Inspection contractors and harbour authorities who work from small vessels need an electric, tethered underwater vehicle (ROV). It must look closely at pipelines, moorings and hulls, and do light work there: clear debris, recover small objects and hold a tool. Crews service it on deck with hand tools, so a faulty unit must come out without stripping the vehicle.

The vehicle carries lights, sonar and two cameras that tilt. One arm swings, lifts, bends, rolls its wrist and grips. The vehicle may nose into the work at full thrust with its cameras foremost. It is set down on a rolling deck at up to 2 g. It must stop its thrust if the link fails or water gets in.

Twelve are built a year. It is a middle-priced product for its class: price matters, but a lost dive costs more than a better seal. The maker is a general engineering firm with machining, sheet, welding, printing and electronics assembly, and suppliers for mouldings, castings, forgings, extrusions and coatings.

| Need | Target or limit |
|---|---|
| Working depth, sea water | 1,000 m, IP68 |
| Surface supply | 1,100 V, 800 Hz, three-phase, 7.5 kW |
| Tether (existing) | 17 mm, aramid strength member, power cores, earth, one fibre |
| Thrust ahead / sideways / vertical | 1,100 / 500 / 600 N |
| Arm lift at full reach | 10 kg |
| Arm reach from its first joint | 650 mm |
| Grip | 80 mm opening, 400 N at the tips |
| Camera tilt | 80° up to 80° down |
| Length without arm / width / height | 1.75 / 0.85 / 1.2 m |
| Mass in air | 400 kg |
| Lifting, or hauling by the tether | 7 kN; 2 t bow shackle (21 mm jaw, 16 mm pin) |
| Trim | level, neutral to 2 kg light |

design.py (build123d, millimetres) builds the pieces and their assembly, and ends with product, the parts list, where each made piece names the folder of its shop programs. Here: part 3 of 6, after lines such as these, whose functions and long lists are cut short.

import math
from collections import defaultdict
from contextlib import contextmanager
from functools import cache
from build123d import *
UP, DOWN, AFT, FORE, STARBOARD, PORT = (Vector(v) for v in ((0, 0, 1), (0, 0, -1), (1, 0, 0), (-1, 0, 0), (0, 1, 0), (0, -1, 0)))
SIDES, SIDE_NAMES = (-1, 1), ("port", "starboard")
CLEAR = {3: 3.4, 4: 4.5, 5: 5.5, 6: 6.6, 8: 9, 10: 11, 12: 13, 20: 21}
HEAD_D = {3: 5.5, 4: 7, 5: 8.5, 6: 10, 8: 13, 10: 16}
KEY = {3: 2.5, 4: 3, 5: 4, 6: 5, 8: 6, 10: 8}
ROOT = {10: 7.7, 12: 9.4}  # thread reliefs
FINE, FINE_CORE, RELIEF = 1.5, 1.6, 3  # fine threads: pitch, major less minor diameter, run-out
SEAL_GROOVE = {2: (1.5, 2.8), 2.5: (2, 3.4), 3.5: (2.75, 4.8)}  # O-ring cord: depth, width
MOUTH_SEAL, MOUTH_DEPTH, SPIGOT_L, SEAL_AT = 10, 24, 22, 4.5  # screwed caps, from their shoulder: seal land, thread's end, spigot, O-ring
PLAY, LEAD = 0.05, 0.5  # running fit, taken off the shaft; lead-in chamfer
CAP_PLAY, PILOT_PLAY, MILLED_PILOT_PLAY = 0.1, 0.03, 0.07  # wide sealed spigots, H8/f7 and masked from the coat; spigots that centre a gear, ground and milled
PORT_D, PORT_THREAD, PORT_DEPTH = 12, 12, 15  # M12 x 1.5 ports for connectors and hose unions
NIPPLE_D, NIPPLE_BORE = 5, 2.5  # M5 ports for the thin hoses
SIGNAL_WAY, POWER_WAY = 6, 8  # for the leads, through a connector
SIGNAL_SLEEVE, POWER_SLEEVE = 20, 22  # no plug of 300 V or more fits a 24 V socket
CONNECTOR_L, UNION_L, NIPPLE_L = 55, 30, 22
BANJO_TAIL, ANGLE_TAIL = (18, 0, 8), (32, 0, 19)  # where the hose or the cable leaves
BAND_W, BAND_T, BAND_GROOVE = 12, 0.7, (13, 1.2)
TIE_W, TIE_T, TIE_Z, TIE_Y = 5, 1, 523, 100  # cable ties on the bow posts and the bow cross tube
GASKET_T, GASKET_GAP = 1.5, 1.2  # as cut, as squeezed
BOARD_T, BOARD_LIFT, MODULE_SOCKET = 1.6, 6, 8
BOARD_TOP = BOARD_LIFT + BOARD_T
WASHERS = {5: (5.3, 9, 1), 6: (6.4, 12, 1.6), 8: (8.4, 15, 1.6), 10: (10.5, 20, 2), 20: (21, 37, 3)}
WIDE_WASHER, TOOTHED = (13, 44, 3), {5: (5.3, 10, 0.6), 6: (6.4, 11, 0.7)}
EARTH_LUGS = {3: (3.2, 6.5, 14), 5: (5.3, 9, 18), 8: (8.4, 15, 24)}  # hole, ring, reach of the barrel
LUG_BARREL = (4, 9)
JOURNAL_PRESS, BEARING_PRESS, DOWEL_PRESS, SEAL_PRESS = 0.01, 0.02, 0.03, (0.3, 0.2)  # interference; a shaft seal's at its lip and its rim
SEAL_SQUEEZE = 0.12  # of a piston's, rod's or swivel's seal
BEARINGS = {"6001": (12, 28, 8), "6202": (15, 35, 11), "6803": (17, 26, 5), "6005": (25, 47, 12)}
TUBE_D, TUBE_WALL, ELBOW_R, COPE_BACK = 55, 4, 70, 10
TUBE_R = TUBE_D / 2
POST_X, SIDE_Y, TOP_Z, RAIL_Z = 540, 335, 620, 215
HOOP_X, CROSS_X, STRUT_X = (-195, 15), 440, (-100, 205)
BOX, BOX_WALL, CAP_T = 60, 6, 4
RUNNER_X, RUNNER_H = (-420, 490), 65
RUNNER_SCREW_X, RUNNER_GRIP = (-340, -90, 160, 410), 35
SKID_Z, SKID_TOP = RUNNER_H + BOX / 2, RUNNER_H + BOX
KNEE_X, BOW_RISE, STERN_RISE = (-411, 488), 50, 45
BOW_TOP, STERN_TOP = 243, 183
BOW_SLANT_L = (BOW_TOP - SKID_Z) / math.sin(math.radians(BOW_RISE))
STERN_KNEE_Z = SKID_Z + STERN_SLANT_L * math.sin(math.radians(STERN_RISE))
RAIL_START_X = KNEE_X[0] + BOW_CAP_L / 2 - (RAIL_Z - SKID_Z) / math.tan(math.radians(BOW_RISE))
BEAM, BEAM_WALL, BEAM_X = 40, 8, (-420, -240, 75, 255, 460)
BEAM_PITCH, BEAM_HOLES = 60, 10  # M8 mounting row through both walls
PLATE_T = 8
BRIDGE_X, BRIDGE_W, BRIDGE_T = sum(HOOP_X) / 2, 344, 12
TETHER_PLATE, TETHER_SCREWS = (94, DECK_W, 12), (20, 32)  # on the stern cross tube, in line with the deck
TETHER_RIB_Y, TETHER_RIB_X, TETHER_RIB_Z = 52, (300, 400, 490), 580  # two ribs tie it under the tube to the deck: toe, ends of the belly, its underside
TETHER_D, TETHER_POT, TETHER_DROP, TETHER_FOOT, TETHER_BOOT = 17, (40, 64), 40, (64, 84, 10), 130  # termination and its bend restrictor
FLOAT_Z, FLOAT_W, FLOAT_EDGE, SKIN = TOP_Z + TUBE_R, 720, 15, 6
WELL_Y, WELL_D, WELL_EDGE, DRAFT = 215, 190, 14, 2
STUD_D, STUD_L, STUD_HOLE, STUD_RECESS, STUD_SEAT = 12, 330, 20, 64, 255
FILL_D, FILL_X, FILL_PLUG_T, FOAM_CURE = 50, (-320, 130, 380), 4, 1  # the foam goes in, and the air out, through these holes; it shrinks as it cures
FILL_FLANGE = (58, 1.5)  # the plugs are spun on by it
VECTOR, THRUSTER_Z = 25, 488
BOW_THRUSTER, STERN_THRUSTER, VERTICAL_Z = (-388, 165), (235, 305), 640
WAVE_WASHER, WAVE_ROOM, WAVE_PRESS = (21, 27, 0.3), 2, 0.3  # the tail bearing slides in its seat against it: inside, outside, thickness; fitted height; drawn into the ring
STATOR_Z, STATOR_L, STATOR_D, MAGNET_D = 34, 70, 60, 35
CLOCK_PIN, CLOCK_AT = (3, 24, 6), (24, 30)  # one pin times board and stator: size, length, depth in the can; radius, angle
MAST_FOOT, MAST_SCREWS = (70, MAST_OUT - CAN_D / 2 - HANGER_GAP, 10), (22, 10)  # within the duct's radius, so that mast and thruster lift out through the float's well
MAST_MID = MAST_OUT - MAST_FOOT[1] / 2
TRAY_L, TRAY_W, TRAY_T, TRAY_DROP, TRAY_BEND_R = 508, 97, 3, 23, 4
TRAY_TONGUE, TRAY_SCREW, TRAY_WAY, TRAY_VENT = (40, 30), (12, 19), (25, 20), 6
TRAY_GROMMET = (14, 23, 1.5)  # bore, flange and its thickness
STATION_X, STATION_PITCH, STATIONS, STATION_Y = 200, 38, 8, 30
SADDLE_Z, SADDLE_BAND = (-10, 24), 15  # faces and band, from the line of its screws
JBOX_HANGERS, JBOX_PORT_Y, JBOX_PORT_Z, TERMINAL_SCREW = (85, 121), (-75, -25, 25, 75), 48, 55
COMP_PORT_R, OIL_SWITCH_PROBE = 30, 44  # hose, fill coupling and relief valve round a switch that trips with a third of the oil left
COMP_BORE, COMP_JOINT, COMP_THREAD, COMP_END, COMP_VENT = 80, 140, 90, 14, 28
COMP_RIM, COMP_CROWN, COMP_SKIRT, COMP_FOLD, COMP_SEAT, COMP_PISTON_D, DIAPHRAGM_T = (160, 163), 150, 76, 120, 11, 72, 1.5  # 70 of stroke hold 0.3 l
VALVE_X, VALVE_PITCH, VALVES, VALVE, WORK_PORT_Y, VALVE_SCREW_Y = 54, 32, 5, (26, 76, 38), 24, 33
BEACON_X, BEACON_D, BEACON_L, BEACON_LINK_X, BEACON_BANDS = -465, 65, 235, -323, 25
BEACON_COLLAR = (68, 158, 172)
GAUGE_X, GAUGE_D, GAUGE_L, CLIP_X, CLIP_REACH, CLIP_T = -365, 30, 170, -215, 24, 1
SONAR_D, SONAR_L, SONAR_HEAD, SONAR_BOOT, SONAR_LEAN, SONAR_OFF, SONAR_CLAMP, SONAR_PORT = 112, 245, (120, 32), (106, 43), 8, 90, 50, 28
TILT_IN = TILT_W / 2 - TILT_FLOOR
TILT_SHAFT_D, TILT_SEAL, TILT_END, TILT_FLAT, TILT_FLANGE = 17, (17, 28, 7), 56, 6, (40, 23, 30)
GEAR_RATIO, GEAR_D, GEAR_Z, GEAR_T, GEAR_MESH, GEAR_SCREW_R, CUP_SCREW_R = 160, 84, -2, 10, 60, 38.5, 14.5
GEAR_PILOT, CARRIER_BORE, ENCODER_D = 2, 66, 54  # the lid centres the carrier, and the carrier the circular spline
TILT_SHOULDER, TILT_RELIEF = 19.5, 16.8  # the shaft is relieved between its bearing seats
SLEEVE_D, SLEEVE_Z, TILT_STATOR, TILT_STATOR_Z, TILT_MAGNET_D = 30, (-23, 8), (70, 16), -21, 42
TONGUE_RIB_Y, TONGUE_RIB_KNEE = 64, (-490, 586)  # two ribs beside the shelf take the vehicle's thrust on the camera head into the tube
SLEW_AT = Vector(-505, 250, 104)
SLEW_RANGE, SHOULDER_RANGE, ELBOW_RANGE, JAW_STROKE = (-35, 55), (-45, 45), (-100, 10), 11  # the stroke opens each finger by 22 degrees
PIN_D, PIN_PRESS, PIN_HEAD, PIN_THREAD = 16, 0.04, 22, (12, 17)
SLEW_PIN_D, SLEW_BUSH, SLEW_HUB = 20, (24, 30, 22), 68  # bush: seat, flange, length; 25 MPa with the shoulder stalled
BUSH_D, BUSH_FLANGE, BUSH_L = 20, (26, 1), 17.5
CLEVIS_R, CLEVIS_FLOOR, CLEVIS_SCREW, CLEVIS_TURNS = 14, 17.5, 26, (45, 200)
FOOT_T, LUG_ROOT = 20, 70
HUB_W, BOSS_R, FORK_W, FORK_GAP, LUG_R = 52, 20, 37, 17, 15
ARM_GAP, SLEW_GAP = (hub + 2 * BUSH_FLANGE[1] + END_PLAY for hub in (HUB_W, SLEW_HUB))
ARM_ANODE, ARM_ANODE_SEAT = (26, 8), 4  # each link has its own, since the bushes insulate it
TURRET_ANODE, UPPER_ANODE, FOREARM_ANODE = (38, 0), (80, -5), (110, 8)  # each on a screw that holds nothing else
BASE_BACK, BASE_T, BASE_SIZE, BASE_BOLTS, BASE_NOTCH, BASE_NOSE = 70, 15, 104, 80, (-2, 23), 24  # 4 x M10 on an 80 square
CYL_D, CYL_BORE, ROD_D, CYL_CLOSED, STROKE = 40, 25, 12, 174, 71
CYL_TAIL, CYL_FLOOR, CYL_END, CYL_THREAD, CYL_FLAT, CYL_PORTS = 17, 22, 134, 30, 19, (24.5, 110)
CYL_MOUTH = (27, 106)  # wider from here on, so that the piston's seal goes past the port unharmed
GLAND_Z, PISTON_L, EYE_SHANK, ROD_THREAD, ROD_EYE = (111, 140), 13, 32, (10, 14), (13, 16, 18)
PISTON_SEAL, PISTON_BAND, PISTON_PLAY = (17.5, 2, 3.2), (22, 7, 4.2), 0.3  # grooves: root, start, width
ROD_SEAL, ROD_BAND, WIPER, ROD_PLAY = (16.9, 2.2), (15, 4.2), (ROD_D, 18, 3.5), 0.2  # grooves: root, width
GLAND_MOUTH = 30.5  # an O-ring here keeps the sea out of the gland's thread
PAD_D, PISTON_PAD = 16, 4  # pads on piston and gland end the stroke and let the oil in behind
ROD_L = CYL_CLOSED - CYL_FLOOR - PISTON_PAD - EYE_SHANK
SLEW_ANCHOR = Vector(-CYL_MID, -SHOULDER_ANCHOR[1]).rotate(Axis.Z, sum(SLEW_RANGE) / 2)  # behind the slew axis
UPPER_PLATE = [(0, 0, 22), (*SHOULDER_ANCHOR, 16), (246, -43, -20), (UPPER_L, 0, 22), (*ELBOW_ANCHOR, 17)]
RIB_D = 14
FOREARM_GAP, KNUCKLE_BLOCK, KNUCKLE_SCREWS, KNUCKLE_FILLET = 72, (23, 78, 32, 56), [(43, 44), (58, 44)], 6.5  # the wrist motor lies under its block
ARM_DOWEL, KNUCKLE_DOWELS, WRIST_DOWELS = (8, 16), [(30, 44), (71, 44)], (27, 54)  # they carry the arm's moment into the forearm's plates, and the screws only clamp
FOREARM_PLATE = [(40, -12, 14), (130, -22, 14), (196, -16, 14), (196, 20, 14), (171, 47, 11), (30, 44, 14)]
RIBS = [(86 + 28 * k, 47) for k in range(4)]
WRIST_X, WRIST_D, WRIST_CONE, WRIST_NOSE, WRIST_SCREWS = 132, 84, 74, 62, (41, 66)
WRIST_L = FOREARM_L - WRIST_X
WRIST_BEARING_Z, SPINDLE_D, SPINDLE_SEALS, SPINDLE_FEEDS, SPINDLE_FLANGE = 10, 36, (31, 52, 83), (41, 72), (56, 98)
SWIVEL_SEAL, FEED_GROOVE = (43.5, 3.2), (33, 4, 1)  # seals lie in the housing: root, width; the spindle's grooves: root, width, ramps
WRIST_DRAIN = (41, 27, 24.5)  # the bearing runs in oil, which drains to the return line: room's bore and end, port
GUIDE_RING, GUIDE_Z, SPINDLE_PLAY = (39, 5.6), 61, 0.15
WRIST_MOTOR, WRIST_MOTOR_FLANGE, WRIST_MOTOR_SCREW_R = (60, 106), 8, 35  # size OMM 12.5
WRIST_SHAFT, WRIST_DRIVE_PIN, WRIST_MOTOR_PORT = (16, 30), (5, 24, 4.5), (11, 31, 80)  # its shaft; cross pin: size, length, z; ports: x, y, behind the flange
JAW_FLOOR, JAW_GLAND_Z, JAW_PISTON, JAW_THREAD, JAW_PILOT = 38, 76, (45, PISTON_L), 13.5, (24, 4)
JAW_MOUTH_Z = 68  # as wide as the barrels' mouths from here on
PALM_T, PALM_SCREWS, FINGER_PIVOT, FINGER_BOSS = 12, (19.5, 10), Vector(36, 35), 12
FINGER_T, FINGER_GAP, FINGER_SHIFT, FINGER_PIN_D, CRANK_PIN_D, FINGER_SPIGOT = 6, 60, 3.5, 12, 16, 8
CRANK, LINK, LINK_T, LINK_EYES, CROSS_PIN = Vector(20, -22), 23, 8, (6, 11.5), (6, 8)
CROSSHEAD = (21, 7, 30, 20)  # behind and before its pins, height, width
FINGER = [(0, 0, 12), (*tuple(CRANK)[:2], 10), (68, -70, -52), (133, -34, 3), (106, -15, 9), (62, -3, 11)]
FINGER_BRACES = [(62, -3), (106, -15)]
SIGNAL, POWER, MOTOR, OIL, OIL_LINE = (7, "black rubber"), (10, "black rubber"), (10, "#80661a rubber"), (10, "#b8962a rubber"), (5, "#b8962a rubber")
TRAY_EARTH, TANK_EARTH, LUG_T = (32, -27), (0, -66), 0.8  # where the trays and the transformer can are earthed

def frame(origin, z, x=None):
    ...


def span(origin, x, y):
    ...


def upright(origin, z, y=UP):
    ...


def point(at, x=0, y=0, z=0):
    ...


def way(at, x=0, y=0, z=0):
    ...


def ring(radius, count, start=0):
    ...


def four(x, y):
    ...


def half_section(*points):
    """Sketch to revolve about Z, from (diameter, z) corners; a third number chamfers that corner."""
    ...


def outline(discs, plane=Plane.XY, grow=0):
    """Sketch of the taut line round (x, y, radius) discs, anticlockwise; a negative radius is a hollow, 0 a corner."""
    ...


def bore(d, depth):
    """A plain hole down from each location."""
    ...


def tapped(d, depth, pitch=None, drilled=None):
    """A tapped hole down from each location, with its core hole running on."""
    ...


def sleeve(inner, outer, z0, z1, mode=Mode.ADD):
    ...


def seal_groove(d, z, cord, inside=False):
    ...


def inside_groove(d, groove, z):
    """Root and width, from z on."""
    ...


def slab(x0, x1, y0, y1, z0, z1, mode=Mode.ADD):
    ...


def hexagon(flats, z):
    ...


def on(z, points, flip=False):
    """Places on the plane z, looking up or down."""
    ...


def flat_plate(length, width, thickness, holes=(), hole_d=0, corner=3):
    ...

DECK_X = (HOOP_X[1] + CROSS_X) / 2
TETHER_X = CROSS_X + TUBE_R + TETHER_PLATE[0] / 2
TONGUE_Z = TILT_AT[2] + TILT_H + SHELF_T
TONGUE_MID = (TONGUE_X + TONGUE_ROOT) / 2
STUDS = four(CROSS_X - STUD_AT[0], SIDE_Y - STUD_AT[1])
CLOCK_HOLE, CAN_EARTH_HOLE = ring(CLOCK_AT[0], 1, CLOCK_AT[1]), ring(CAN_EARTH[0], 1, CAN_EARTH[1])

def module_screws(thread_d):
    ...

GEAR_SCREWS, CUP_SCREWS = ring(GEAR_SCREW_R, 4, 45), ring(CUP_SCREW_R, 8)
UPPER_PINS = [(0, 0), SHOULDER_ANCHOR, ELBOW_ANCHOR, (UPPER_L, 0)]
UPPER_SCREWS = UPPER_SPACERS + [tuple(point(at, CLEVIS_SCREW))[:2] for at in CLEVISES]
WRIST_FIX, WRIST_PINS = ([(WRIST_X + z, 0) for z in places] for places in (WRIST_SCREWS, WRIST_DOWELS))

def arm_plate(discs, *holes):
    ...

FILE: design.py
def make_upper_plate():
    return arm_plate(UPPER_PLATE, (UPPER_PINS, PIN_D), (UPPER_SCREWS, CLEAR[6]), ([UPPER_ANODE], 6))


def make_forearm_plate():
    return arm_plate(FOREARM_PLATE, (KNUCKLE_SCREWS, CLEAR[8]), (RIBS + WRIST_FIX, CLEAR[6]), (KNUCKLE_DOWELS + WRIST_PINS, ARM_DOWEL[0]), ([FOREARM_ANODE], 6))


def stay(d, length, screw):
    """Round spacer, tapped at both ends."""
    with BuildPart() as spacer:
        revolve(half_section((0, -length / 2), (d, -length / 2, LEAD), (d, length / 2, LEAD), (0, length / 2)), Axis.Z)
        for s in SIDES:
            with on(s * length / 2, [(0, 0)], flip=s < 0):
                tapped(screw, 14)
    return spacer.part


def make_upper_spacer():
    return stay(RIB_D, ARM_GAP, 6)


def make_forearm_rib():
    return stay(RIB_D, FOREARM_GAP, 6)


def make_clevis():
    """Fills the gap between the upper arm's plates, and carries a barrel's pin close to its eye."""
    with BuildPart() as clevis:
        extrude(outline([(0, 0, CLEVIS_R), (CLEVIS_SCREW, 0, RIB_D / 2)]), ARM_GAP / 2, both=True)
        slab(-CLEVIS_R, CLEVIS_FLOOR, -CLEVIS_R, CLEVIS_R, -FORK_GAP / 2, FORK_GAP / 2, Mode.SUBTRACT)
        Hole(PIN_D / 2)
        for s in SIDES:
            with on(s * ARM_GAP / 2, [(CLEVIS_SCREW, 0)], flip=s < 0):
                tapped(6, 14)
    return clevis.part


def spigot_pin(d):
    """Its spigots carry the load into the fingers; they end just short, so that screws and washers clamp the plates."""
    shoulder, end, spigot = FINGER_GAP / 2, FINGER_GAP / 2 + FINGER_T - 0.3, FINGER_SPIGOT - PLAY
    with BuildPart() as pin:
        revolve(half_section((0, -end), (spigot, -end, 0.3), (spigot, -shoulder), (d - PLAY, -shoulder, LEAD), (d - PLAY, shoulder, LEAD), (spigot, shoulder), (spigot, end, 0.3), (0, end)), Axis.Z)
        for s in SIDES:
            with on(s * end, [(0, 0)], flip=s < 0):
                tapped(5, 17)
    return pin.part


def make_finger_pin():
    return spigot_pin(FINGER_PIN_D)


def make_crank_pin():
    return spigot_pin(CRANK_PIN_D)


def shoulder_pin(size, grip, washer=0):
    d, tight, head, screw, end = size - 2 * PLAY, size + PIN_PRESS, size + PIN_HEAD - PIN_D, PIN_THREAD[0], -grip - washer - PIN_THREAD[1]  # a bush closes by half of this play as it is pressed in
    with BuildPart() as pin:
        revolve(half_section((0, 5), (head, 5, 1), (head, 0), (tight, 0), (tight, 1 - PLATE_T), (d, 0.5 - PLATE_T), (d, -grip, LEAD), (ROOT[screw], -grip),
                             (ROOT[screw], -grip - RELIEF), (screw, -grip - RELIEF), (screw, end, 1), (0, end)), Axis.Z)
        Box(size + 2, 2 * head, 4 * grip, mode=Mode.INTERSECT)  # spanner flats
    return pin.part


PIVOT_GRIP, SLEW_GRIP = ARM_GAP + 2 * PLATE_T, BASE_SIZE


def make_pivot_pin():
    return shoulder_pin(PIN_D, PIVOT_GRIP)


def make_slew_pin():
    return shoulder_pin(SLEW_PIN_D, SLEW_GRIP, WIDE_WASHER[2])


LUG_CLIP_Z = -FORK_W - 0.2


def make_lug_pin():
    d, end = PIN_D - PLAY, -FORK_W - 5
    with BuildPart() as pin:
        revolve(half_section((0, 3), (PIN_HEAD, 3, LEAD), (PIN_HEAD, 0), (d, 0), (d, end, LEAD), (0, end)), Axis.Z)
        sleeve(12, PIN_D, LUG_CLIP_Z - 1.4, LUG_CLIP_Z, Mode.SUBTRACT)  # DIN 6799-12
    return pin.part


def flanged_bush(pin, seat, flange, length):
    d, thickness = seat + PLAY, BUSH_FLANGE[1]
    with BuildPart() as bush:
        revolve(half_section((pin, thickness, 0.3), (flange, thickness), (flange, 0), (d, 0), (d, -length, LEAD), (pin, -length, 0.3)), Axis.Z)
    return bush.part


def make_bush():
    return flanged_bush(PIN_D, BUSH_D, BUSH_FLANGE[0], BUSH_L)


def make_slew_bush():
    return flanged_bush(SLEW_PIN_D, *SLEW_BUSH)


CYL_PORT_AT = [frame((0, CYL_FLAT, z), (0, 1, 0), (0, 0, -1)) for z in CYL_PORTS]

def make_barrel():
    """Along Z from its eye, whose pin lies along X."""
    tail, core, (mouth, step) = 2 * LUG_R - 2, CYL_THREAD - FINE_CORE, CYL_MOUTH
    with BuildPart() as barrel:
        revolve(half_section((0, -tail / 2), (tail, -tail / 2, 6), (tail, CYL_TAIL), (CYL_D, CYL_TAIL, 1.5), (CYL_D, CYL_END, LEAD), (GLAND_MOUTH, CYL_END, LEAD), (GLAND_MOUTH, CYL_END - RELIEF),
                             (CYL_THREAD, CYL_END - RELIEF), (CYL_THREAD, CYL_END - 12), (core, CYL_END - 12), (core, CYL_END - 15), (mouth, CYL_END - 15, LEAD), (mouth, step + 2), (CYL_BORE, step), (CYL_BORE, CYL_FLOOR), (0, CYL_FLOOR)), Axis.Z)
        for s in SIDES:
            slab(s * ROD_EYE[1] / 2, s * CYL_D, -CYL_D, CYL_D, -CYL_D, CYL_TAIL, Mode.SUBTRACT)
        slab(-CYL_D, CYL_D, CYL_FLAT, CYL_D, 0, CYL_END, Mode.SUBTRACT)
        with Locations(Rot(0, 90, 0)):
            Hole(PIN_D / 2)
        with Locations(*CYL_PORT_AT):
            bore(NIPPLE_D, CYL_FLAT / 2)
    return barrel.part


GLAND_SEALS = (GLAND_Z[0] + 4, GLAND_Z[0] + 3, GLAND_Z[0] + 12)  # O-ring on the barrel; start of the rod's band, and of its seal


def make_gland():
    spigot, root, stop = CYL_MOUTH[0] - PLAY, CYL_THREAD - 2.5, CYL_FLOOR + PISTON_PAD + STROKE + PISTON_L
    rod, (_, wiper, sunk), end = ROD_D + ROD_PLAY, WIPER, GLAND_Z[1]
    with BuildPart() as gland:
        revolve(half_section((rod, stop, LEAD), (PAD_D, stop), (PAD_D, GLAND_Z[0]), (spigot, GLAND_Z[0], LEAD), (spigot, CYL_END - 11), (CYL_THREAD, CYL_END - 11, 1),
                             (CYL_THREAD, CYL_END - RELIEF), (root, CYL_END - RELIEF), (root, CYL_END), (CYL_D - 2, CYL_END), (CYL_D - 2, end, LEAD), (wiper, end, LEAD),
                             (wiper, end - sunk), (rod, end - sunk)), Axis.Z)
        seal_groove(CYL_MOUTH[0], GLAND_SEALS[0], 2)
        inside_groove(ROD_D, ROD_BAND, GLAND_SEALS[1])
        inside_groove(ROD_D, ROD_SEAL, GLAND_SEALS[2])
        with on(end, ring(14, 2)):  # for a pin spanner
            bore(3.5, 3)
    return gland.part


def piston_rod(pad, piston, length, screw_l):
    d, screw = ROD_D - PLAY, ROD_THREAD[0]
    root = ROOT[screw]
    with BuildPart() as rod:
        revolve(half_section((0, -pad), (PAD_D, -pad, LEAD), (PAD_D, 0), (CYL_BORE - PISTON_PLAY, 0, LEAD), (CYL_BORE - PISTON_PLAY, piston, LEAD), (d, piston), (d, length, LEAD),
                             (root, length), (root, length + RELIEF), (screw, length + RELIEF), (screw, length + screw_l, 1), (0, length + screw_l)), Axis.Z)
        for groove, z, width in (PISTON_SEAL, PISTON_BAND):
            sleeve(groove, CYL_BORE, z, z + width, Mode.SUBTRACT)
    return rod.part


def make_piston_rod():
    return piston_rod(PISTON_PAD, PISTON_L, ROD_L, ROD_THREAD[1])


def make_rod_eye():
    """Eye round Z, shank toward -X."""
    radius, thickness, shank = ROD_EYE
    neck = math.sqrt((radius + 8) ** 2 - (shank / 2 + 8) ** 2)
    with BuildPart() as eye:
        extrude(outline([(0, 0, radius), (-neck - 0.5, shank / 2 + 8, -8), (-EYE_SHANK, shank / 2, 0), (-EYE_SHANK, -shank / 2, 0), (-neck - 0.5, -shank / 2 - 8, -8)]), thickness / 2, both=True)
        Hole(PIN_D / 2)
        with Locations(frame((-EYE_SHANK, 0, 0), (-1, 0, 0))):
            tapped(ROD_THREAD[0], ROD_THREAD[1] + 2.5)
    return eye.part


WRIST_PORTS = [frame((0, -FOREARM_GAP / 2, z), (0, -1, 0), (-0.7, 0, -0.7)) for z in (*SPINDLE_FEEDS, WRIST_DRAIN[2])]
WRIST_MOTOR_SCREWS = ring(WRIST_MOTOR_SCREW_R, 4, 45)


def make_wrist_housing():
    """Along Z from the motor's flange."""
    (_, seat, width), (room, room_end, _) = BEARINGS["6005"], WRIST_DRAIN
    with BuildPart() as housing:
        revolve(half_section((seat, 0, LEAD), (WRIST_D, 0, 1), (WRIST_D, WRIST_CONE), (WRIST_NOSE, WRIST_L), (SPINDLE_D, WRIST_L, 1), (SPINDLE_D, room_end), (room, room_end),
                             (room, WRIST_BEARING_Z + width), (seat, WRIST_BEARING_Z + width)), Axis.Z)
        Box(FOREARM_GAP, FOREARM_GAP, 4 * WRIST_L, mode=Mode.INTERSECT)
        seal_groove(seat, SEAL_AT, 2, inside=True)
        for z in SPINDLE_SEALS:
            inside_groove(SPINDLE_D, SWIVEL_SEAL, z - SWIVEL_SEAL[1] / 2)
        inside_groove(SPINDLE_D, (GUIDE_RING[0], GUIDE_RING[1] + 0.2), GUIDE_Z - 0.1)
        with Locations(*(frame((s * FOREARM_GAP / 2, 0, z), (s, 0, 0)) for s in SIDES for z in WRIST_SCREWS)):
            tapped(6, 11)
        with Locations(*(frame((s * FOREARM_GAP / 2, 0, z), (s, 0, 0)) for s in SIDES for z in WRIST_DOWELS)):
            bore(ARM_DOWEL[0] - DOWEL_PRESS, ARM_DOWEL[1] - PLATE_T + 2)
        with Locations(*WRIST_PORTS):
            tapped(NIPPLE_D, 8, drilled=FOREARM_GAP / 2)
        with on(0, WRIST_MOTOR_SCREWS, flip=True):
            tapped(5, 12)
    return housing.part


def make_wrist_spindle():
    """Also the jaw's cylinder: each ring groove feeds one side of the piston, and no seal meets a port's edge on its way in."""
    journal, _, width = BEARINGS["6005"]
    d, (flange, end), shoulder, mouth = SPINDLE_D - SPINDLE_PLAY, SPINDLE_FLANGE, WRIST_BEARING_Z + width, CYL_MOUTH[0]
    socket, floor, (root, feed, ramp), (pin, _, pin_z) = WRIST_SHAFT[0] + 0.5, WRIST_SHAFT[1] + 1, FEED_GROOVE, WRIST_DRIVE_PIN
    with BuildPart() as spindle:
        revolve(half_section((0, floor), (socket, floor), (socket, 1, LEAD), (journal, 1, LEAD), (journal, shoulder), (30, shoulder), (30, shoulder + 1), (d, shoulder + 1, 2), (d, WRIST_L + LEAD),
                             (flange, WRIST_L + LEAD), (flange, end, LEAD), (32, end), (32, end - 3), (mouth, end - 3, 1), (mouth, JAW_MOUTH_Z + 2), (CYL_BORE, JAW_MOUTH_Z),
                             (CYL_BORE, JAW_FLOOR), (0, JAW_FLOOR)), Axis.Z)
        sleeve(journal - 1.1, journal, WRIST_BEARING_Z - 1.3, WRIST_BEARING_Z, Mode.SUBTRACT)  # DIN 471-25
        for z in SPINDLE_FEEDS:
            low, high = z - feed / 2, z + feed / 2
            revolve(half_section((root, low), (d - 2 * ramp, low), (d + 2, low - ramp - 1), (d + 2, high + ramp + 1), (d - 2 * ramp, high), (root, high)), Axis.Z, mode=Mode.SUBTRACT)
            with Locations(frame((0, SPINDLE_D / 2, z), (0, 1, 0))):
                bore(3, SPINDLE_D / 2)
        slab(-journal, journal, -pin / 2 - PLAY, pin / 2 + PLAY, 0, pin_z + pin / 2 + 0.2, Mode.SUBTRACT)
        with on(end, four(*PALM_SCREWS)):
            bore(5, end - WRIST_L - LEAD)
    return spindle.part


JAW_GLAND_SEALS = (JAW_GLAND_Z + 6, JAW_GLAND_Z + 12)  # O-ring in the spindle; start of the rod's seal


def make_jaw_gland():
    stop, end, spigot, pilot = sum(JAW_PISTON) + JAW_STROKE, SPINDLE_FLANGE[1], CYL_MOUTH[0] - PLAY, JAW_PILOT[0] - PLAY
    (_, wiper, sunk), tip = WIPER, end + JAW_PILOT[1]
    with BuildPart() as gland:
        revolve(half_section((ROD_D, stop, LEAD), (PAD_D, stop), (PAD_D, JAW_GLAND_Z), (spigot, JAW_GLAND_Z, LEAD), (spigot, end - 3), (31.8, end - 3), (31.8, end), (pilot, end),
                             (pilot, tip, LEAD), (wiper, tip, LEAD), (wiper, tip - sunk), (ROD_D, tip - sunk)), Axis.Z)
        seal_groove(CYL_MOUTH[0], JAW_GLAND_SEALS[0], 2)
        inside_groove(ROD_D, ROD_SEAL, JAW_GLAND_SEALS[1])
    return gland.part


def crank_pin(gape):
    return FINGER_PIVOT + CRANK.rotate(Axis.Z, gape)


def crosshead_x(gape):
    pin = crank_pin(gape)
    return pin.X - math.sqrt(LINK ** 2 - (pin.Y - CROSS_PIN[1]) ** 2)


JAW_ROD_L = round(SPINDLE_FLANGE[1] + crosshead_x(0) - CROSSHEAD[0] - JAW_PISTON[0], 1)


def make_jaw_rod():
    return piston_rod(JAW_PISTON[0] - JAW_FLOOR, JAW_PISTON[1], JAW_ROD_L, JAW_THREAD)


def make_palm():
    """X ahead from the spindle's face, fingers toward +-Y."""
    x, y, r = FINGER_PIVOT.X, FINGER_PIVOT.Y, FINGER_BOSS
    half = FINGER_GAP / 2 - 0.5
    with BuildPart() as palm:
        with BuildSketch() as side:
            with Locations((PALM_T / 2, 0)):
                Rectangle(PALM_T, 2 * (y + r))
            with Locations((x / 2, y), (x / 2, -y)):
                Rectangle(x, 2 * r)
            with Locations((x, y), (x, -y)):
                Circle(r)
            fillet(side.vertices().filter_by(lambda v: abs(v.X - PALM_T) < 0.01 and abs(v.Y) < y), 8.5)
            chamfer(side.vertices().group_by(Axis.X)[0], 10)
        extrude(amount=half + FINGER_SHIFT, both=True)
        for s in SIDES:  # the two pairs of fingers are staggered, so that they mesh
            slab(x - r - 3, 2 * x, 0, 2 * s * y, s * (FINGER_SHIFT - half), -s * FINGER_GAP, Mode.SUBTRACT)
        with Locations((x, y), (x, -y)):
            Hole(FINGER_PIN_D / 2)
        with Locations(Rot(0, 90, 0)):
            Hole(JAW_PILOT[0] / 2)
            with Locations(*four(*PALM_SCREWS)):
                Hole(CLEAR[5] / 2)
    return palm.part


FINGER_PINS = [(0, 0), tuple(CRANK)[:2], *FINGER_BRACES]


def make_finger():
    with BuildPart() as finger:
        extrude(outline(FINGER), FINGER_T)
        with Locations(*FINGER_PINS):
            Hole(FINGER_SPIGOT / 2)
    return finger.part


def make_crosshead():
    back, front, height, width = CROSSHEAD
    with BuildPart() as head:
        extrude(outline([(0, CROSS_PIN[1], front), (-back, height / 2 - 4, 0), (-back, 4 - height / 2, 0), (0, -CROSS_PIN[1], front)]), width / 2, both=True)
        slab(-front, front, -height, height, -LINK_T / 2 - 0.2, LINK_T / 2 + 0.2, Mode.SUBTRACT)
        with GridLocations(0, 2 * CROSS_PIN[1], 1, 2):
            Hole((CROSS_PIN[0] - DOWEL_PRESS) / 2)
        with Locations(frame((-back, 0, 0), (-1, 0, 0))):
            bore(ROD_THREAD[0], back - front)
    return head.part


def make_jaw_link():
    with BuildPart() as link:
        extrude(outline([(0, 0, LINK_EYES[0]), (LINK, 0, LINK_EYES[1])]), LINK_T / 2, both=True)
        Hole(CROSS_PIN[0] / 2 + PLAY)
        with Locations((LINK, 0)):
            Hole(CRANK_PIN_D / 2)
    return link.part


# ======================================================================== Bought parts
def make_cap_screw(d, length):
    with BuildPart() as screw:
        revolve(half_section((0, d), (HEAD_D[d], d, d / 10), (HEAD_D[d], 0), (d, 0), (d, -length, d / 10), (0, -length)), Axis.Z)
        extrude(hexagon(KEY[d], d), -0.55 * d, mode=Mode.SUBTRACT)
    return screw.part


def make_sunk_screw(d, length):
    with BuildPart() as screw:
        revolve(half_section((0, 0), (2.24 * d, 0), (d, -0.62 * d), (d, -length, d / 10), (0, -length)), Axis.Z)
        extrude(hexagon(KEY[d] - 1, 0), -0.44 * d, mode=Mode.SUBTRACT)
    return screw.part


def make_lock_nut(d):
    flats = {10: 16, 12: 18, 20: 30}[d]
    height = {10: 8.4, 12: 10.8, 20: 18}[d]
    with BuildPart() as nut:
        extrude(hexagon(flats, 0), height)
        revolve(half_section((d, height), (0.94 * flats, height), (0.8 * flats, height + 0.3 * d), (d, height + 0.3 * d)), Axis.Z)
        Hole(d / 2)
    return nut.part


def make_ring(inner, outer, length):
    """Washers, spacers, seals, stators and magnet rings."""
    with BuildPart() as plain:
        sleeve(inner, outer, 0, length)
    return plain.part


def make_shaft_seal(inner, outer, length):
    return make_ring(inner - SEAL_PRESS[0], outer + SEAL_PRESS[1], length)


def make_groove_seal(inner, outer, groove_w):
    """Sealing ring and the rubber that presses it, between these diameters."""
    extra = (outer - inner) / 2 * SEAL_SQUEEZE
    return make_ring(inner - extra, outer + extra, groove_w - 0.2)


def make_thruster_stator():
    with BuildPart() as stator:
        sleeve(MAGNET_D + 1, STATOR_D, 0, STATOR_L)
        with on(0, CLOCK_HOLE, flip=True):
            bore(CLOCK_PIN[0] + 2 * PLAY, CLOCK_PIN[2] + 2)
    return stator.part


def make_pin(d, length, down=False):
    z = -length * down
    with BuildPart() as pin:
        revolve(half_section((0, z), (d, z, min(d / 10, 0.6)), (d, z + length, min(d / 10, 0.6)), (0, z + length)), Axis.Z)
    return pin.part


def make_fill_plug():
    flange, top = FILL_FLANGE[0], FILL_PLUG_T + FILL_FLANGE[1]
    with BuildPart() as plug:
        revolve(half_section((0, 0), (FILL_D, 0, LEAD), (FILL_D, FILL_PLUG_T), (flange, FILL_PLUG_T), (flange, top, LEAD), (0, top)), Axis.Z)
    return plug.part


def make_bearing(number, outer):
    inside, outside, width = BEARINGS[number]
    race = inside + 0.32 * (outside - inside)
    ball = 0.15 * (outside - inside)
    with BuildPart() as half:
        sleeve(*((race + 0.5, outside) if outer else (inside, race)), 0, width)
        with Locations((0, 0, width / 2)):
            Torus((inside + outside) / 4, ball if outer else ball + 0.2, mode=Mode.ADD if outer else Mode.SUBTRACT)
    return half.part


def make_wave_washer():
    """Four waves, standing on z = 0."""
    inner, outer, thickness = WAVE_WASHER
    rise, mean = WAVE_ROOM + WAVE_PRESS - thickness, (inner + outer) / 4
    crests = [(-outer / 2 - 1, rise), (-mean * math.sqrt(0.5), 0), (0, rise), (mean * math.sqrt(0.5), 0), (outer / 2 + 1, rise)]
    with BuildPart() as washer:
        with BuildSketch(Plane.XZ):
            with BuildLine():
                for lift in (0, thickness):
                    Spline(*((x, z + lift) for x, z in crests), tangents=[(1, 0)] * len(crests))
                for x, z in crests[::4]:
                    Line((x, z), (x, z + thickness))
            make_face()
        extrude(amount=outer, both=True)
        sleeve(inner, outer, -1, 2 * WAVE_ROOM, Mode.INTERSECT)
    return washer.part


def make_o_ring(inner, cord):
    with BuildPart() as seal:
        Torus((inner + cord) / 2, cord / 2)
    return seal.part


def make_circlip(inner, outer, thickness, gap):
    with BuildPart() as clip:
        sleeve(inner, outer, 0, thickness)
        slab(-gap / 2, gap / 2, 0, outer, 0, thickness, Mode.SUBTRACT)
    return clip.part


def make_band(d, half, depth, lock):
    """Worm-drive band round Z and round a foot of that half width, so deep toward -Y; its lock lies at the angle given."""
    path = [(0, 0, d / 2), (-half, -depth, 0), (half, -depth, 0)]
    with BuildPart() as worm:
        Box(7, BAND_W, 12)
        Box(7 - 2 * BAND_T, BAND_W - 2 * BAND_T, 12, mode=Mode.SUBTRACT)
        with Locations((0.7, 0, 1)):
            Cylinder(2.3, 14)
        with BuildSketch(Plane.XY.offset(8)), Locations((1, 0)):
            RegularPolygon(7 / 2, 6, major_radius=False, rotation=30)
        extrude(amount=4)
        slab(0.4, 1.6, -BAND_W, BAND_W, 10, 12, Mode.SUBTRACT)
    with BuildPart() as band:
        extrude(outline(path, grow=BAND_T), BAND_W / 2, both=True)
        with Locations(Rot(0, 0, lock) * Pos(d / 2 + 3.5, 0) * Rot(90, 0, 0)):
            add(worm.part)
        extrude(outline(path), BAND_W, both=True, mode=Mode.SUBTRACT)
    return band.part


def make_cable_tie():
    """Round a post and a cable that lies toward X."""
    path = [(0, 0, TUBE_R), (TUBE_R + SIGNAL[0] / 2, 0, SIGNAL[0] / 2)]
    with BuildPart() as tie:
        extrude(outline(path, grow=TIE_T), TIE_W / 2, both=True)
        slab(-3, 3, TUBE_R, TUBE_R + 4, -3, 3)
        extrude(outline(path), TIE_W, both=True, mode=Mode.SUBTRACT)
    return tie.part


def saddle_band(d, lift, kind, lock):
    return make_band(d, kind[0], d / 2 + lift - BAND_GROOVE[1], lock)


def make_connector(lead_way, lock):
    """Bulkhead socket with its keyed plug and locking sleeve; the contact insert lies loose in the shell, so that the leads don't twist as it is screwed in."""
    with BuildPart() as connector:
        revolve(half_section((lead_way, -PORT_THREAD), (PORT_D, -PORT_THREAD, 1), (PORT_D, 0), (15, 0), (15, 16), (lock, 16, 1.5), (lock, 36, 1.5), (15, 36), (10, CONNECTOR_L),
                             (0, CONNECTOR_L), (0, 0), (lead_way, 0)), Axis.Z)
        extrude(hexagon(19, 0), 8)
    return connector.part


def make_oil_switch():
    """Its plunger meets the compensator's piston."""
    with BuildPart() as switch:
        add(make_connector(SIGNAL_WAY, SIGNAL_SLEEVE))
        Cylinder(SIGNAL_WAY / 2, COMP_END + OIL_SWITCH_PROBE, align=(Align.CENTER, Align.CENTER, Align.MAX))
    return switch.part


def make_tether_termination():
    """Foot on z = 0, tether toward X; the aramid braid is potted in its cone, and the cores and the fibre go on slack."""
    d, length = TETHER_POT
    with BuildPart() as pot:
        add(flat_plate(*TETHER_FOOT, four(*TETHER_SCREWS), CLEAR[8]))
        slab(-length / 2, length / 2, -d / 4, d / 4, 0, TETHER_DROP)
        with Locations((0, 0, TETHER_DROP)):
            Cylinder(d / 2, length, rotation=(0, 90, 0))
    return pot.part


def make_bend_restrictor():
    with BuildPart() as boot:
        revolve(half_section((TETHER_D, 0), (TETHER_POT[0] - 4, 0), (TETHER_D + 5, TETHER_BOOT, 1), (TETHER_D, TETHER_BOOT)), Axis.Z)
    return boot.part


def make_angle_connector():
    """The same socket, with a plug whose cable leaves along X."""
    reach, _, height = ANGLE_TAIL
    with BuildPart() as connector:
        revolve(half_section((SIGNAL_WAY, -PORT_THREAD), (PORT_D, -PORT_THREAD, 1), (PORT_D, 0), (15, 0), (15, 10), (20, 10, 1.5), (20, height + 8, 4),
                             (0, height + 8), (0, 0), (SIGNAL_WAY, 0)), Axis.Z)
        extrude(hexagon(19, 0), 8)
        with Locations((0, 0, height)):
            Cone(6.5, 5, reach, rotation=(0, 90, 0), align=(Align.CENTER, Align.CENTER, Align.MIN))
    return connector.part


def make_fitting(d, flats, length, bore_d):
    with BuildPart() as fitting:
        revolve(half_section((0, -d), (d, -d, LEAD), (d, 0), (0.8 * flats, 0), (0.8 * flats, length, LEAD), (0, length)), Axis.Z)
        extrude(hexagon(flats, 0), min(length, 7))
        if bore_d:
            Hole(bore_d / 2)
    return fitting.part


def make_banjo():
    reach, _, height = BANJO_TAIL
    with BuildPart() as banjo:
        revolve(half_section((NIPPLE_BORE, -NIPPLE_D), (NIPPLE_D, -NIPPLE_D, LEAD), (NIPPLE_D, 0), (11, 0), (11, 12, 1), (0, 12), (0, height), (NIPPLE_BORE, height)), Axis.Z)
        with Locations((reach / 2 + 1, 0, height)):
            Cylinder(3.5, reach - 2, rotation=(0, 90, 0))
    return banjo.part


def make_module(length, height):
    """Potted unit for the tray, with an ear at each side."""
    with BuildPart() as module:
        add(flat_plate(length, 2 * STATION_Y + 12, 4, [(0, s * STATION_Y) for s in SIDES], CLEAR[3]))
        add(flat_plate(length, 2 * STATION_Y - 10, height))
    return module.part


def make_instrument(thread_d, length, lens=0):
    """Camera block or gyro on a round foot."""
    d = thread_d - 24
    with BuildPart() as unit:
        revolve(half_section((d - 10, 0), (thread_d - 7, 0), (thread_d - 7, 4), (d, 4), (d, length - lens, 1), *[(d - 12, length - lens), (d - 12, length)] * bool(lens), (0, length), (0, MODULE_SOCKET), (d - 10, MODULE_SOCKET)), Axis.Z)
        with on(4, module_screws(thread_d)):
            bore(CLEAR[3], 4)
    return unit.part


def make_probe(d, length, ports, edge=2):
    """Round unit with ports in its face at z = 0."""
    with BuildPart() as unit:
        revolve(half_section((0, 0), (d, 0, 1.5), (d, length), (0, length)), Axis.Z)
        fillet(unit.edges().sort_by(Axis.Z)[-1], edge)
        with on(0, ports, flip=True):
            bore(PORT_D, PORT_DEPTH)
    return unit.part


def make_beacon():
    with BuildPart() as beacon:
        add(make_probe(BEACON_D, BEACON_L, [(0, 0)], 9))
        revolve(half_section((BEACON_D - 2, BEACON_COLLAR[1]), (BEACON_COLLAR[0], BEACON_COLLAR[1], 1), (BEACON_COLLAR[0], BEACON_COLLAR[2], 1), (BEACON_D - 2, BEACON_COLLAR[2])), Axis.Z)
    return beacon.part


def make_sonar():
    head_d, head_l = SONAR_HEAD
    end = SONAR_L - SONAR_BOOT[1]
    with BuildPart() as sonar:
        revolve(half_section((0, 0), (head_d, 0, 3), (head_d, head_l, 1), (SONAR_D, head_l), (SONAR_D, end, 2), (0, end)), Axis.Z)
        sleeve(SONAR_D - 2, SONAR_D + 1, end - 26, end - 24, Mode.SUBTRACT)
        with on(0, [(0, SONAR_PORT)], flip=True):
            bore(PORT_D, PORT_DEPTH)
    return sonar.part


def make_sonar_boot():
    with BuildPart() as boot:
        Cylinder(SONAR_BOOT[0] / 2, SONAR_BOOT[1], align=(Align.CENTER, Align.CENTER, Align.MIN))
        fillet(boot.edges().sort_by(Axis.Z)[-1], 8)
    return boot.part


def make_p_clip(d, reach, screw):
    with BuildPart() as clip:
        sleeve(d, d + 2 * CLIP_T, -7.5, 7.5)
        slab(0, reach + screw + 1, -d / 2 - CLIP_T, -d / 2, -7.5, 7.5)
        with Locations(frame((reach, -d / 2, 0), (0, 1, 0))):
            bore(CLEAR[screw], CLIP_T)
    return clip.part


def make_bolt_on(size, seat):
    """Ballast or anode, for two screws of the beams' row."""
    with BuildPart() as block:
        add(flat_plate(*size, corner=8))
        with Locations((0, 0, size[2])), GridLocations(BEAM_PITCH, 0, 2, 1):
            CounterBoreHole(CLEAR[8] / 2, 8, size[2] - seat)
    return block.part


def make_arm_anode():
    d, height = ARM_ANODE
    with BuildPart() as anode:
        revolve(half_section((CLEAR[6], 0), (d, 0), (d, height, 2), (HEAD_D[6] + 1, height), (HEAD_D[6] + 1, ARM_ANODE_SEAT), (CLEAR[6], ARM_ANODE_SEAT)), Axis.Z)
    return anode.part


def make_tray_grommet():
    inner, outer, flange = TRAY_GROMMET
    with BuildPart() as grommet:
        sleeve(inner, TRAY_WAY[1] - 2 * PLAY, -flange, TRAY_T)
        sleeve(inner, outer, TRAY_T, TRAY_T + flange)
    return grommet.part


def make_earth_lug(screw):
    (hole, outer, reach), (d, length) = EARTH_LUGS[screw], LUG_BARREL
    with BuildPart() as lug:
        sleeve(hole, outer, 0, LUG_T)
        slab((hole + outer) / 4, reach - length + 1, -1.5, 1.5, 0, LUG_T)
        with Locations((reach - length, 0, d / 2)):
            Cylinder(d / 2, length, rotation=(0, 90, 0), align=(Align.CENTER, Align.CENTER, Align.MIN))
    return lug.part


def make_terminal_block():
    with BuildPart() as block:
        add(flat_plate(40, 2 * TERMINAL_SCREW + 14, 4, [(0, s * TERMINAL_SCREW) for s in SIDES], CLEAR[4]))
        with GridLocations(0, 12, 1, 8):
            Box(40, 11, 40, align=(Align.CENTER, Align.CENTER, Align.MIN))
    return block.part


def make_valve(height):
    return flat_plate(*VALVE[:2], height, [(0, s * VALVE_SCREW_Y) for s in SIDES], CLEAR[4])


def make_diaphragm():
    t, (low, high), fold, hat = 2 * DIAPHRAGM_T, COMP_RIM, COMP_FOLD, COMP_PISTON_D - 1.5  # its hat is stretched over the piston
    with BuildPart() as diaphragm:
        revolve(half_section((0, COMP_CROWN), (hat, COMP_CROWN), (hat, fold, 1), (COMP_BORE, fold, 1), (COMP_BORE, low), (COMP_THREAD - 3, low), (COMP_THREAD - 3, high + 0.5),
                             (COMP_BORE - t, high + 0.5), (COMP_BORE - t, fold + DIAPHRAGM_T), (COMP_PISTON_D + t, fold + DIAPHRAGM_T), (COMP_PISTON_D + t, COMP_CROWN + DIAPHRAGM_T),
                             (0, COMP_CROWN + DIAPHRAGM_T)), Axis.Z)
    return diaphragm.part


def make_circular_spline():
    with BuildPart() as spline:
        sleeve(GEAR_MESH + 0.4, GEAR_D, GEAR_Z, GEAR_Z + GEAR_T)
        sleeve(GEAR_MESH + 0.4, TILT_STATOR[0] - PILOT_PLAY, GEAR_Z - GEAR_PILOT, GEAR_Z)
        with Locations(*GEAR_SCREWS):
            Hole(CLEAR[3] / 2)
    return spline.part


def make_flexspline():
    seat = TILT_FLANGE[1]
    with BuildPart() as cup:
        sleeve(GEAR_MESH - 1.5, GEAR_MESH, GEAR_Z, seat)
        sleeve(TILT_SHOULDER + PILOT_PLAY, GEAR_MESH, seat - 3, seat)
        with on(seat, CUP_SCREWS):
            bore(CLEAR[4], 3)
    return cup.part


def make_encoder_disc():
    """Its hub is also the spacer between two bearings."""
    inner, hub = TILT_SHAFT_D + PLAY, TILT_IN + SLEEVE_Z[0]
    with BuildPart() as disc:
        revolve(half_section((inner, 0), (TILT_SHOULDER, 0), (TILT_SHOULDER, 3), (42, 3), (42, 6), (TILT_SHOULDER, 6), (TILT_SHOULDER, hub), (inner, hub)), Axis.Z)
    return disc.part


WRIST_MOTOR_PORTS = [frame((s * WRIST_MOTOR_PORT[0], -WRIST_MOTOR_PORT[1], -WRIST_MOTOR_PORT[2]), (0, -1, 0), (-1, 0, 0.5 * (s > 0))) for s in SIDES]


def make_wrist_motor():
    (d, length), seat, room, shaft = WRIST_MOTOR, BEARINGS["6005"][1] - PLAY, WRIST_DRAIN[0], WRIST_SHAFT[0] + 2 * PLAY
    with BuildPart() as motor:
        revolve(half_section((0, -length), (d, -length, 3), (d, -WRIST_MOTOR_FLANGE), (WRIST_D, -WRIST_MOTOR_FLANGE), (WRIST_D, 0), (seat, 0), (seat, WRIST_BEARING_Z, 1), (room, WRIST_BEARING_Z),
                             (room, 0), (shaft, 0), (shaft, -WRIST_SHAFT[1]), (0, -WRIST_SHAFT[1])), Axis.Z)
        Box(FOREARM_GAP - 1, FOREARM_GAP - 1, 4 * length, mode=Mode.INTERSECT)
        with Locations(*WRIST_MOTOR_PORTS):
            Cylinder(9, 15, align=(Align.CENTER, Align.CENTER, Align.MAX))  # G3/8 to M5 adapters
            bore(NIPPLE_D, 7)
        with on(0, WRIST_MOTOR_SCREWS):
            bore(CLEAR[5], WRIST_MOTOR_FLANGE)
    return motor.part


def make_wrist_motor_shaft():
    (d, length), (pin, pin_l, pin_z) = WRIST_SHAFT, WRIST_DRIVE_PIN
    with BuildPart() as shaft:
        revolve(half_section((0, 0.2 - length), (d, 0.2 - length), (d, length, 1), (0, length)), Axis.Z)
        with Locations((0, 0, pin_z)):
            Cylinder(pin / 2, pin_l, rotation=(0, 90, 0))
    return shaft.part


# ======================================================================== Putting it together
PLACES, BODIES, JOINS, CABLES, STEPS = defaultdict(list), {"frame": []}, [], [], [[]]
JOINTS, LOOPS, DRIVES, COUPLES, SPRINGS, STOPS = [], [], [], [], [], []


def place(piece, at, body="frame", **joins):
    """Adds a copy with its joins (kind=other copy, or several), and gives its name."""
    PLACES[piece].append(at)
    copy = f"{piece}-{len(PLACES[piece])}"
    BODIES.setdefault(body, []).append(copy)
    for kind, others in joins.items():
        JOINS.extend([copy, other, kind] for other in ([others] if isinstance(others, str) else others))
    return copy


def step(copies, come, travel):
    """come: the way that they come from, or the moves of a path."""
    way_in = {"path": come} if isinstance(come, list) else {"from": come, "travel": travel}
    STEPS[-1].append({"put": copies, **(way_in if any("put" in s for s in STEPS[-1]) else {})})
    return copies


def put(piece, at, come=None, travel=100, body="frame", **joins):
    """Places a copy and fits it; it comes along its own Z unless a way is given."""
    return step([place(piece, at, body, **joins)], come or way(at, z=1), travel)[0]


def put_all(piece, places, travel=100, body="frame", **joins):
    return step([place(piece, at, body, **joins) for at in places], way(places[0], z=1), travel)


def form(how, piece, at, body="frame", **joins):
    """A band or a filling, which takes its shape in place."""
    STEPS[-1].append({"put": [place(piece, at, body, **joins)], "in_place": how})


@contextmanager
def bench(name, come, travel=0):
    """What is put inside is built aside, and then fitted as one."""
    STEPS.append([])
    yield
    steps = STEPS.pop()
    STEPS[-1].append({"group": name, "steps": steps})
    step([f"@{name}"], come, travel)


def over(at, z, points, flip=False):
    return [at * Pos(x, y, z) * Rot(180 * flip, 0, 0) for x, y in points]


def screws(d, length, places, body="frame"):
    # screws, studs, rod ends and glands go in with medium thread locker, which isn't listed as a join
    return put_all(f"Screw M{d}x{length}", places, length + 15, body)


def screws_on_washers(d, length, places, body="frame"):
    put_all(f"Washer M{d}", places, length + 15, body)
    screws(d, length, [at * Pos(0, 0, WASHERS[d][2]) for at in places], body)


def o_ring(at, d, z, cord, carrier, come, travel, body="frame", inside=False):
    inner = d if inside else d - 2 * SEAL_GROOVE[cord][0]
    return put(f"O-ring {inner:g}x{cord:g}", at * Pos(0, 0, z), come, travel, body, snap=carrier)


def bearing(number, at, come, travel, inner, outer):
    """inner and outer: each ring's body, and the copy that it is pressed on or in, if any."""
    rings = [place(f"Bearing {number} {name}", at, body, **({"press": seat} if seat else {})) for name, (body, seat) in (("inner", inner), ("outer", outer))]
    return step(rings, come, travel)


def connector(at, body="frame", piece="Connector"):
    """Screws a connector in, and gives the place where its cable leaves."""
    put(piece, at, travel=30, body=body)
    return body, at * Pos(0, 0, CONNECTOR_L)


def fit(piece, at):
    """Whatever goes into an M12 port."""
    return union(at) if piece == "Hose union" else connector(at, piece=piece)


def angle_connector(at):
    put("Angle connector", at, travel=30)
    return "frame", at * Pos(*ANGLE_TAIL) * Rot(0, 90, 0)


def lay(kind, *stations):
    """A cable or hose through stations: points on the frame, or (body, point), or (body, point, direction)."""
    stations = [s if isinstance(s[0], str) else ("frame", s) for s in stations]
    points = [Vector(s[1]) for s in stations]
    headings = [(b - a).normalized() for a, b in zip(points, points[1:])]
    through = [[body, p, (Vector(*given) if given else come + go).normalized()] for (body, _, *given), p, come, go in zip(stations, points, headings[:1] + headings, headings + headings[-1:])]
    CABLES.append({"d": kind[0], "finish": kind[1], "through": through})


def run(kind, start, end, *stations):
    """From one fitting's tip to another's."""
    lay(kind, (start[0], start[1].position, way(start[1], z=1)), *stations, (end[0], end[1].position, way(end[1], z=-1)))


def lead(kind, at, *stations, body="frame"):
    """Wiring inside a housing: points in its coordinates, each followed by a direction where that matters."""
    lay(kind, *((body, point(at, *s[:3]), *([way(at, *s[3])] if s[3:] else [])) for s in stations))


def union(at):
    put("Hose union", at, travel=30)
    return "frame", at * Pos(0, 0, UNION_L)

def nipple(at):
    put("Hose nipple", at, travel=30)
    return "frame", at * Pos(0, 0, NIPPLE_L)


def banjo(at, body):
    put("Banjo", at, travel=20, body=body)
    return body, at * Pos(*BANJO_TAIL) * Rot(0, 90, 0)


def bleed(at):
    put("Bleed screw", at, travel=20)


def earth(at, d=3, length=8, travel=20):
    """Screws a toothed lug down, and gives the place where its wire leaves."""
    put("Earth lug" if d == 3 else f"Earth lug M{d}", at, travel=travel)
    put(f"Screw M{d}x{length}", at * Pos(0, 0, LUG_T), travel=travel + length)
    return lug_end(at, d)


def lug_end(at, d=3):
    return "frame", at * Pos(EARTH_LUGS[d][2], 0, LUG_BARREL[0] / 2) * Rot(0, 90, 0)


def bonding_screw(d, length, at):
    """Its washer bites through the coat."""
    put(f"Toothed washer M{d}", at, travel=20)
    screws(d, length, [at * Pos(0, 0, TOOTHED[d][2])])


def seal(piece, at, z, body):
    """A seal or guide band in the groove that starts at z."""
    form("opened", piece, at * Pos(0, 0, z + 0.1), body)


def arm_anode(at, length, body):
    put("Arm anode", at, travel=20, body=body)
    screws(6, length, [at * Pos(0, 0, ARM_ANODE_SEAT)], body)


def gasket(piece, at):
    put(piece, at * Pos(0, 0, (GASKET_GAP - GASKET_T) / 2))


def hose_clip(piece, size, seat, body="frame"):
    """seat: its screw, with X away from the hoses; gives the loop's place, Z along them."""
    d, reach, _ = size
    loop = seat * Pos(-reach, 0, CLIP_T + d / 2) * Rot(90, 0, 0)
    put(piece, loop, way(seat, z=1), 30, body)
    return body, loop


def board(piece, at, holes, body="frame"):
    put_all("Board spacer", over(at, 0, holes), 30, body)
    put(piece, at * Pos(0, 0, BOARD_LIFT), travel=90, body=body)
    screws(3, 14, over(at, BOARD_TOP, holes), body)


def hinge(name, parent, child, at, limits=None, **more):
    JOINTS.append({"name": name, "type": "hinge", "on": parent, "moves": child, "at": at.position, "axis": way(at, z=1), **({"range": limits} if limits else {}), **more})


def about(limits, pose):
    return [limit - pose for limit in limits]


def build_side_frame(s):
    """Gives the members that the cross members are welded to."""
    y, rise = s * SIDE_Y, FORE.rotate(Axis.Y, BOW_RISE)
    skid = put("Skid rail", span((KNEE_X[0], y, SKID_Z), AFT, UP))
    bow = put("Bow slant", span((KNEE_X[0], y, SKID_Z), rise, rise.rotate(Axis.Y, 90)), rise, weld=skid)
    climb = AFT.rotate(Axis.Y, -STERN_RISE)
    slant = put("Stern slant", span((KNEE_X[1], y, SKID_Z), climb, climb.rotate(Axis.Y, -90)), climb, weld=skid)
    stub = put("Stern upright", span((POST_X, y, STERN_KNEE_Z), UP, FORE), UP, weld=slant)
    bow_cap = put("Bow cap", Pos(point(Pos(KNEE_X[0], y, SKID_Z) * Pos(rise * BOW_SLANT_L))), weld=bow)
    stern_cap = put("Stern cap", Pos(POST_X, y, STERN_TOP), weld=stub)
    struts = [put("Strut", span((x, y, SKID_TOP), UP, PORT), UP, weld=skid) for x in STRUT_X]
    post = put("Stern post", span((POST_X, y, STERN_TOP + CAP_T), UP, FORE), UP, weld=stern_cap)
    put("Post cap", Pos(POST_X, y, FLOAT_Z - CAP_T), weld=post)
    rail = put("Lower rail", Pos(RAIL_START_X, y, RAIL_Z), UP, 500, weld=[bow, post, *struts])
    stem = put("Bow post", span((-POST_X, y, BOW_TOP + CAP_T), UP, FORE), UP, weld=bow_cap)
    knee = put("Elbow", span((ELBOW_R - POST_X, y, TOP_Z - ELBOW_R), FORE, UP), UP, weld=stem)
    bow_rail = put("Bow rail", Pos(ELBOW_R - POST_X, y, TOP_Z), AFT, weld=knee)
    stern_rail = put("Stern rail", Pos(HOOP_X[1] + ELBOW_R, y, TOP_Z), FORE, weld=post)
    turns = [put("Elbow", span((x + k * ELBOW_R, y - s * ELBOW_R, TOP_Z), STARBOARD * s, FORE * k), UP, weld=top)
             for x, k, top in zip(HOOP_X, SIDES, (bow_rail, stern_rail))]
    return dict(skid=skid, bow=bow, rail=rail, tops=(bow_rail, stern_rail), turns=turns)


def level_thruster(end, s):
    """Motor's back; end is -1 at the bow and 1 at the stern."""
    x, y = STERN_THRUSTER if end > 0 else BOW_THRUSTER
    return upright((x, s * y, THRUSTER_Z), AFT.rotate(Axis.Z, -end * s * VECTOR))


THRUSTERS = {f"{side} {name}": (at, hand) for side, s in zip(SIDE_NAMES, SIDES) for name, at, hand in (
    ("bow", level_thruster(-1, s), s), ("stern", level_thruster(1, s), -s), ("vertical", upright((BRIDGE_X, s * WELL_Y, VERTICAL_Z), UP, PORT * s), s))}
BASE = frame(SLEW_AT, UP, FORE)
SLEW_PIN_AT = BASE * Pos(SLEW_ANCHOR)


def build_frame():
    """TIG welded in a jig; gives the plates that the thrusters are strapped to."""
    port_side = build_side_frame(-1)
    hoops = [put("Hoop tube", span((x, ELBOW_R - SIDE_Y, TOP_Z), STARBOARD, UP), STARBOARD, weld=turn) for x, turn in zip(HOOP_X, port_side["turns"])]
    crosses = [put("Cross tube", span((k * CROSS_X, -SIDE_Y, TOP_Z), STARBOARD, UP), STARBOARD, weld=top) for k, top in zip(SIDES, port_side["tops"])]
    beams = [put("Beam", span((x, 0, RAIL_Z), STARBOARD, UP), STARBOARD, weld=port_side["rail"]) for x in BEAM_X]
    with bench("starboard side", STARBOARD, 200):
        far_side = build_side_frame(1)
    JOINS.extend([a, b, "weld"] for a, b in [*zip(hoops, far_side["turns"]), *zip(crosses, far_side["tops"]), *((beam, far_side["rail"]) for beam in beams)])
    put("Lift bridge", Pos(BRIDGE_X, 0, TOP_Z - BRIDGE_T / 2), weld=hoops)
    deck = put("Box deck", Pos(DECK_X, 0, TOP_Z - PLATE_T / 2), weld=[hoops[1], crosses[1]])
    tongue = put("Tongue", Pos(TONGUE_MID, 0, TONGUE_Z), FORE, weld=crosses[0])
    tab = put("Tether plate", Pos(TETHER_X, 0, TOP_Z - TETHER_PLATE[2] / 2), AFT, weld=crosses[1])
    for s in SIDES:
        put("Tongue rib", span((-CROSS_X, s * TONGUE_RIB_Y, TOP_Z), AFT, UP), FORE, weld=[tongue, crosses[0]])
        put("Tether rib", span((CROSS_X, s * TETHER_RIB_Y, TOP_Z), AFT, UP), DOWN, weld=[tab, crosses[1], deck])
    plates = {}
    for side, s, members in zip(SIDE_NAMES, SIDES, (port_side, far_side)):
        for name, k, cross, top in zip(("bow", "stern"), SIDES, crosses, members["tops"]):
            gusset = put("Gusset", span((k * CROSS_X, s * SIDE_Y, TOP_Z), FORE * k, PORT * s), UP, weld=[cross, top])
            plates[f"{side} {name}"] = put("Thruster hanger", THRUSTERS[f"{side} {name}"][0] * Rot(0, -90, 0), DOWN, weld=gusset)
    put("Arm foot", span(point(BASE, -BASE_BACK - FOOT_T), PORT, UP), PORT, 150, weld=[beams[0], far_side["bow"]])
    for z in (-FORK_W / 2, FORK_GAP / 2):
        put("Anchor lug", span(point(SLEW_PIN_AT, z=z), STARBOARD, FORE), PORT, weld=far_side["skid"])
    for side in SIDE_NAMES:
        at = THRUSTERS[f"{side} vertical"][0]
        foot_at = at * Pos(0, MAST_MID, TOP_Z + BRIDGE_T / 2 - VERTICAL_Z)
        with bench(f"{side} mast", UP, 100):
            foot = put("Mast foot", foot_at)
            plates[f"{side} vertical"] = put("Thruster mast", at * Rot(0, -90, 0), UP, weld=foot)
        screws(6, 20, over(foot_at, -BRIDGE_T, four(*MAST_SCREWS), flip=True))
    put_all("Float stud", over(Pos(), FLOAT_Z + STUD_SEAT + 25, STUDS))
    put_all("Lock nut M12", over(Pos(), TOP_Z - PLATE_T / 2, STUDS, flip=True), 30)
    for s in SIDES:
        put("Runner", Pos(0, s * SIDE_Y, 0), DOWN)
        screws_on_washers(6, 45, over(Pos(0, s * SIDE_Y, 0), RUNNER_H - RUNNER_GRIP, [(x, 0) for x in RUNNER_SCREW_X], flip=True))
    return plates


def fit_saddles(piece, ats, d, lift, grip, kind, length, body="frame"):
    """Screws a pair of saddles down; ats: their frames, on the axis of what they carry."""
    seats = []
    for at in ats:
        seats.append(put(piece, at, way(at, y=1), 40, body))
        heads = [at * Pos(s * kind[1], grip - lift - d / 2) * Rot(-90, 0, 0) for s in SIDES]
        screws_on_washers(kind[2], length, heads, body)
    return seats


def strap(piece, ats, seats, held, body="frame"):
    for at, seat in zip(ats, seats):
        form("threaded", piece, at * Pos(0, 0, SADDLE_BAND), body, clamp=[held, seat])


def deck_saddles(beams, y, z, up=UP):
    return [upright((BEAM_X[k], y, z), toward, up) for k, toward in zip(beams, (AFT, FORE))]
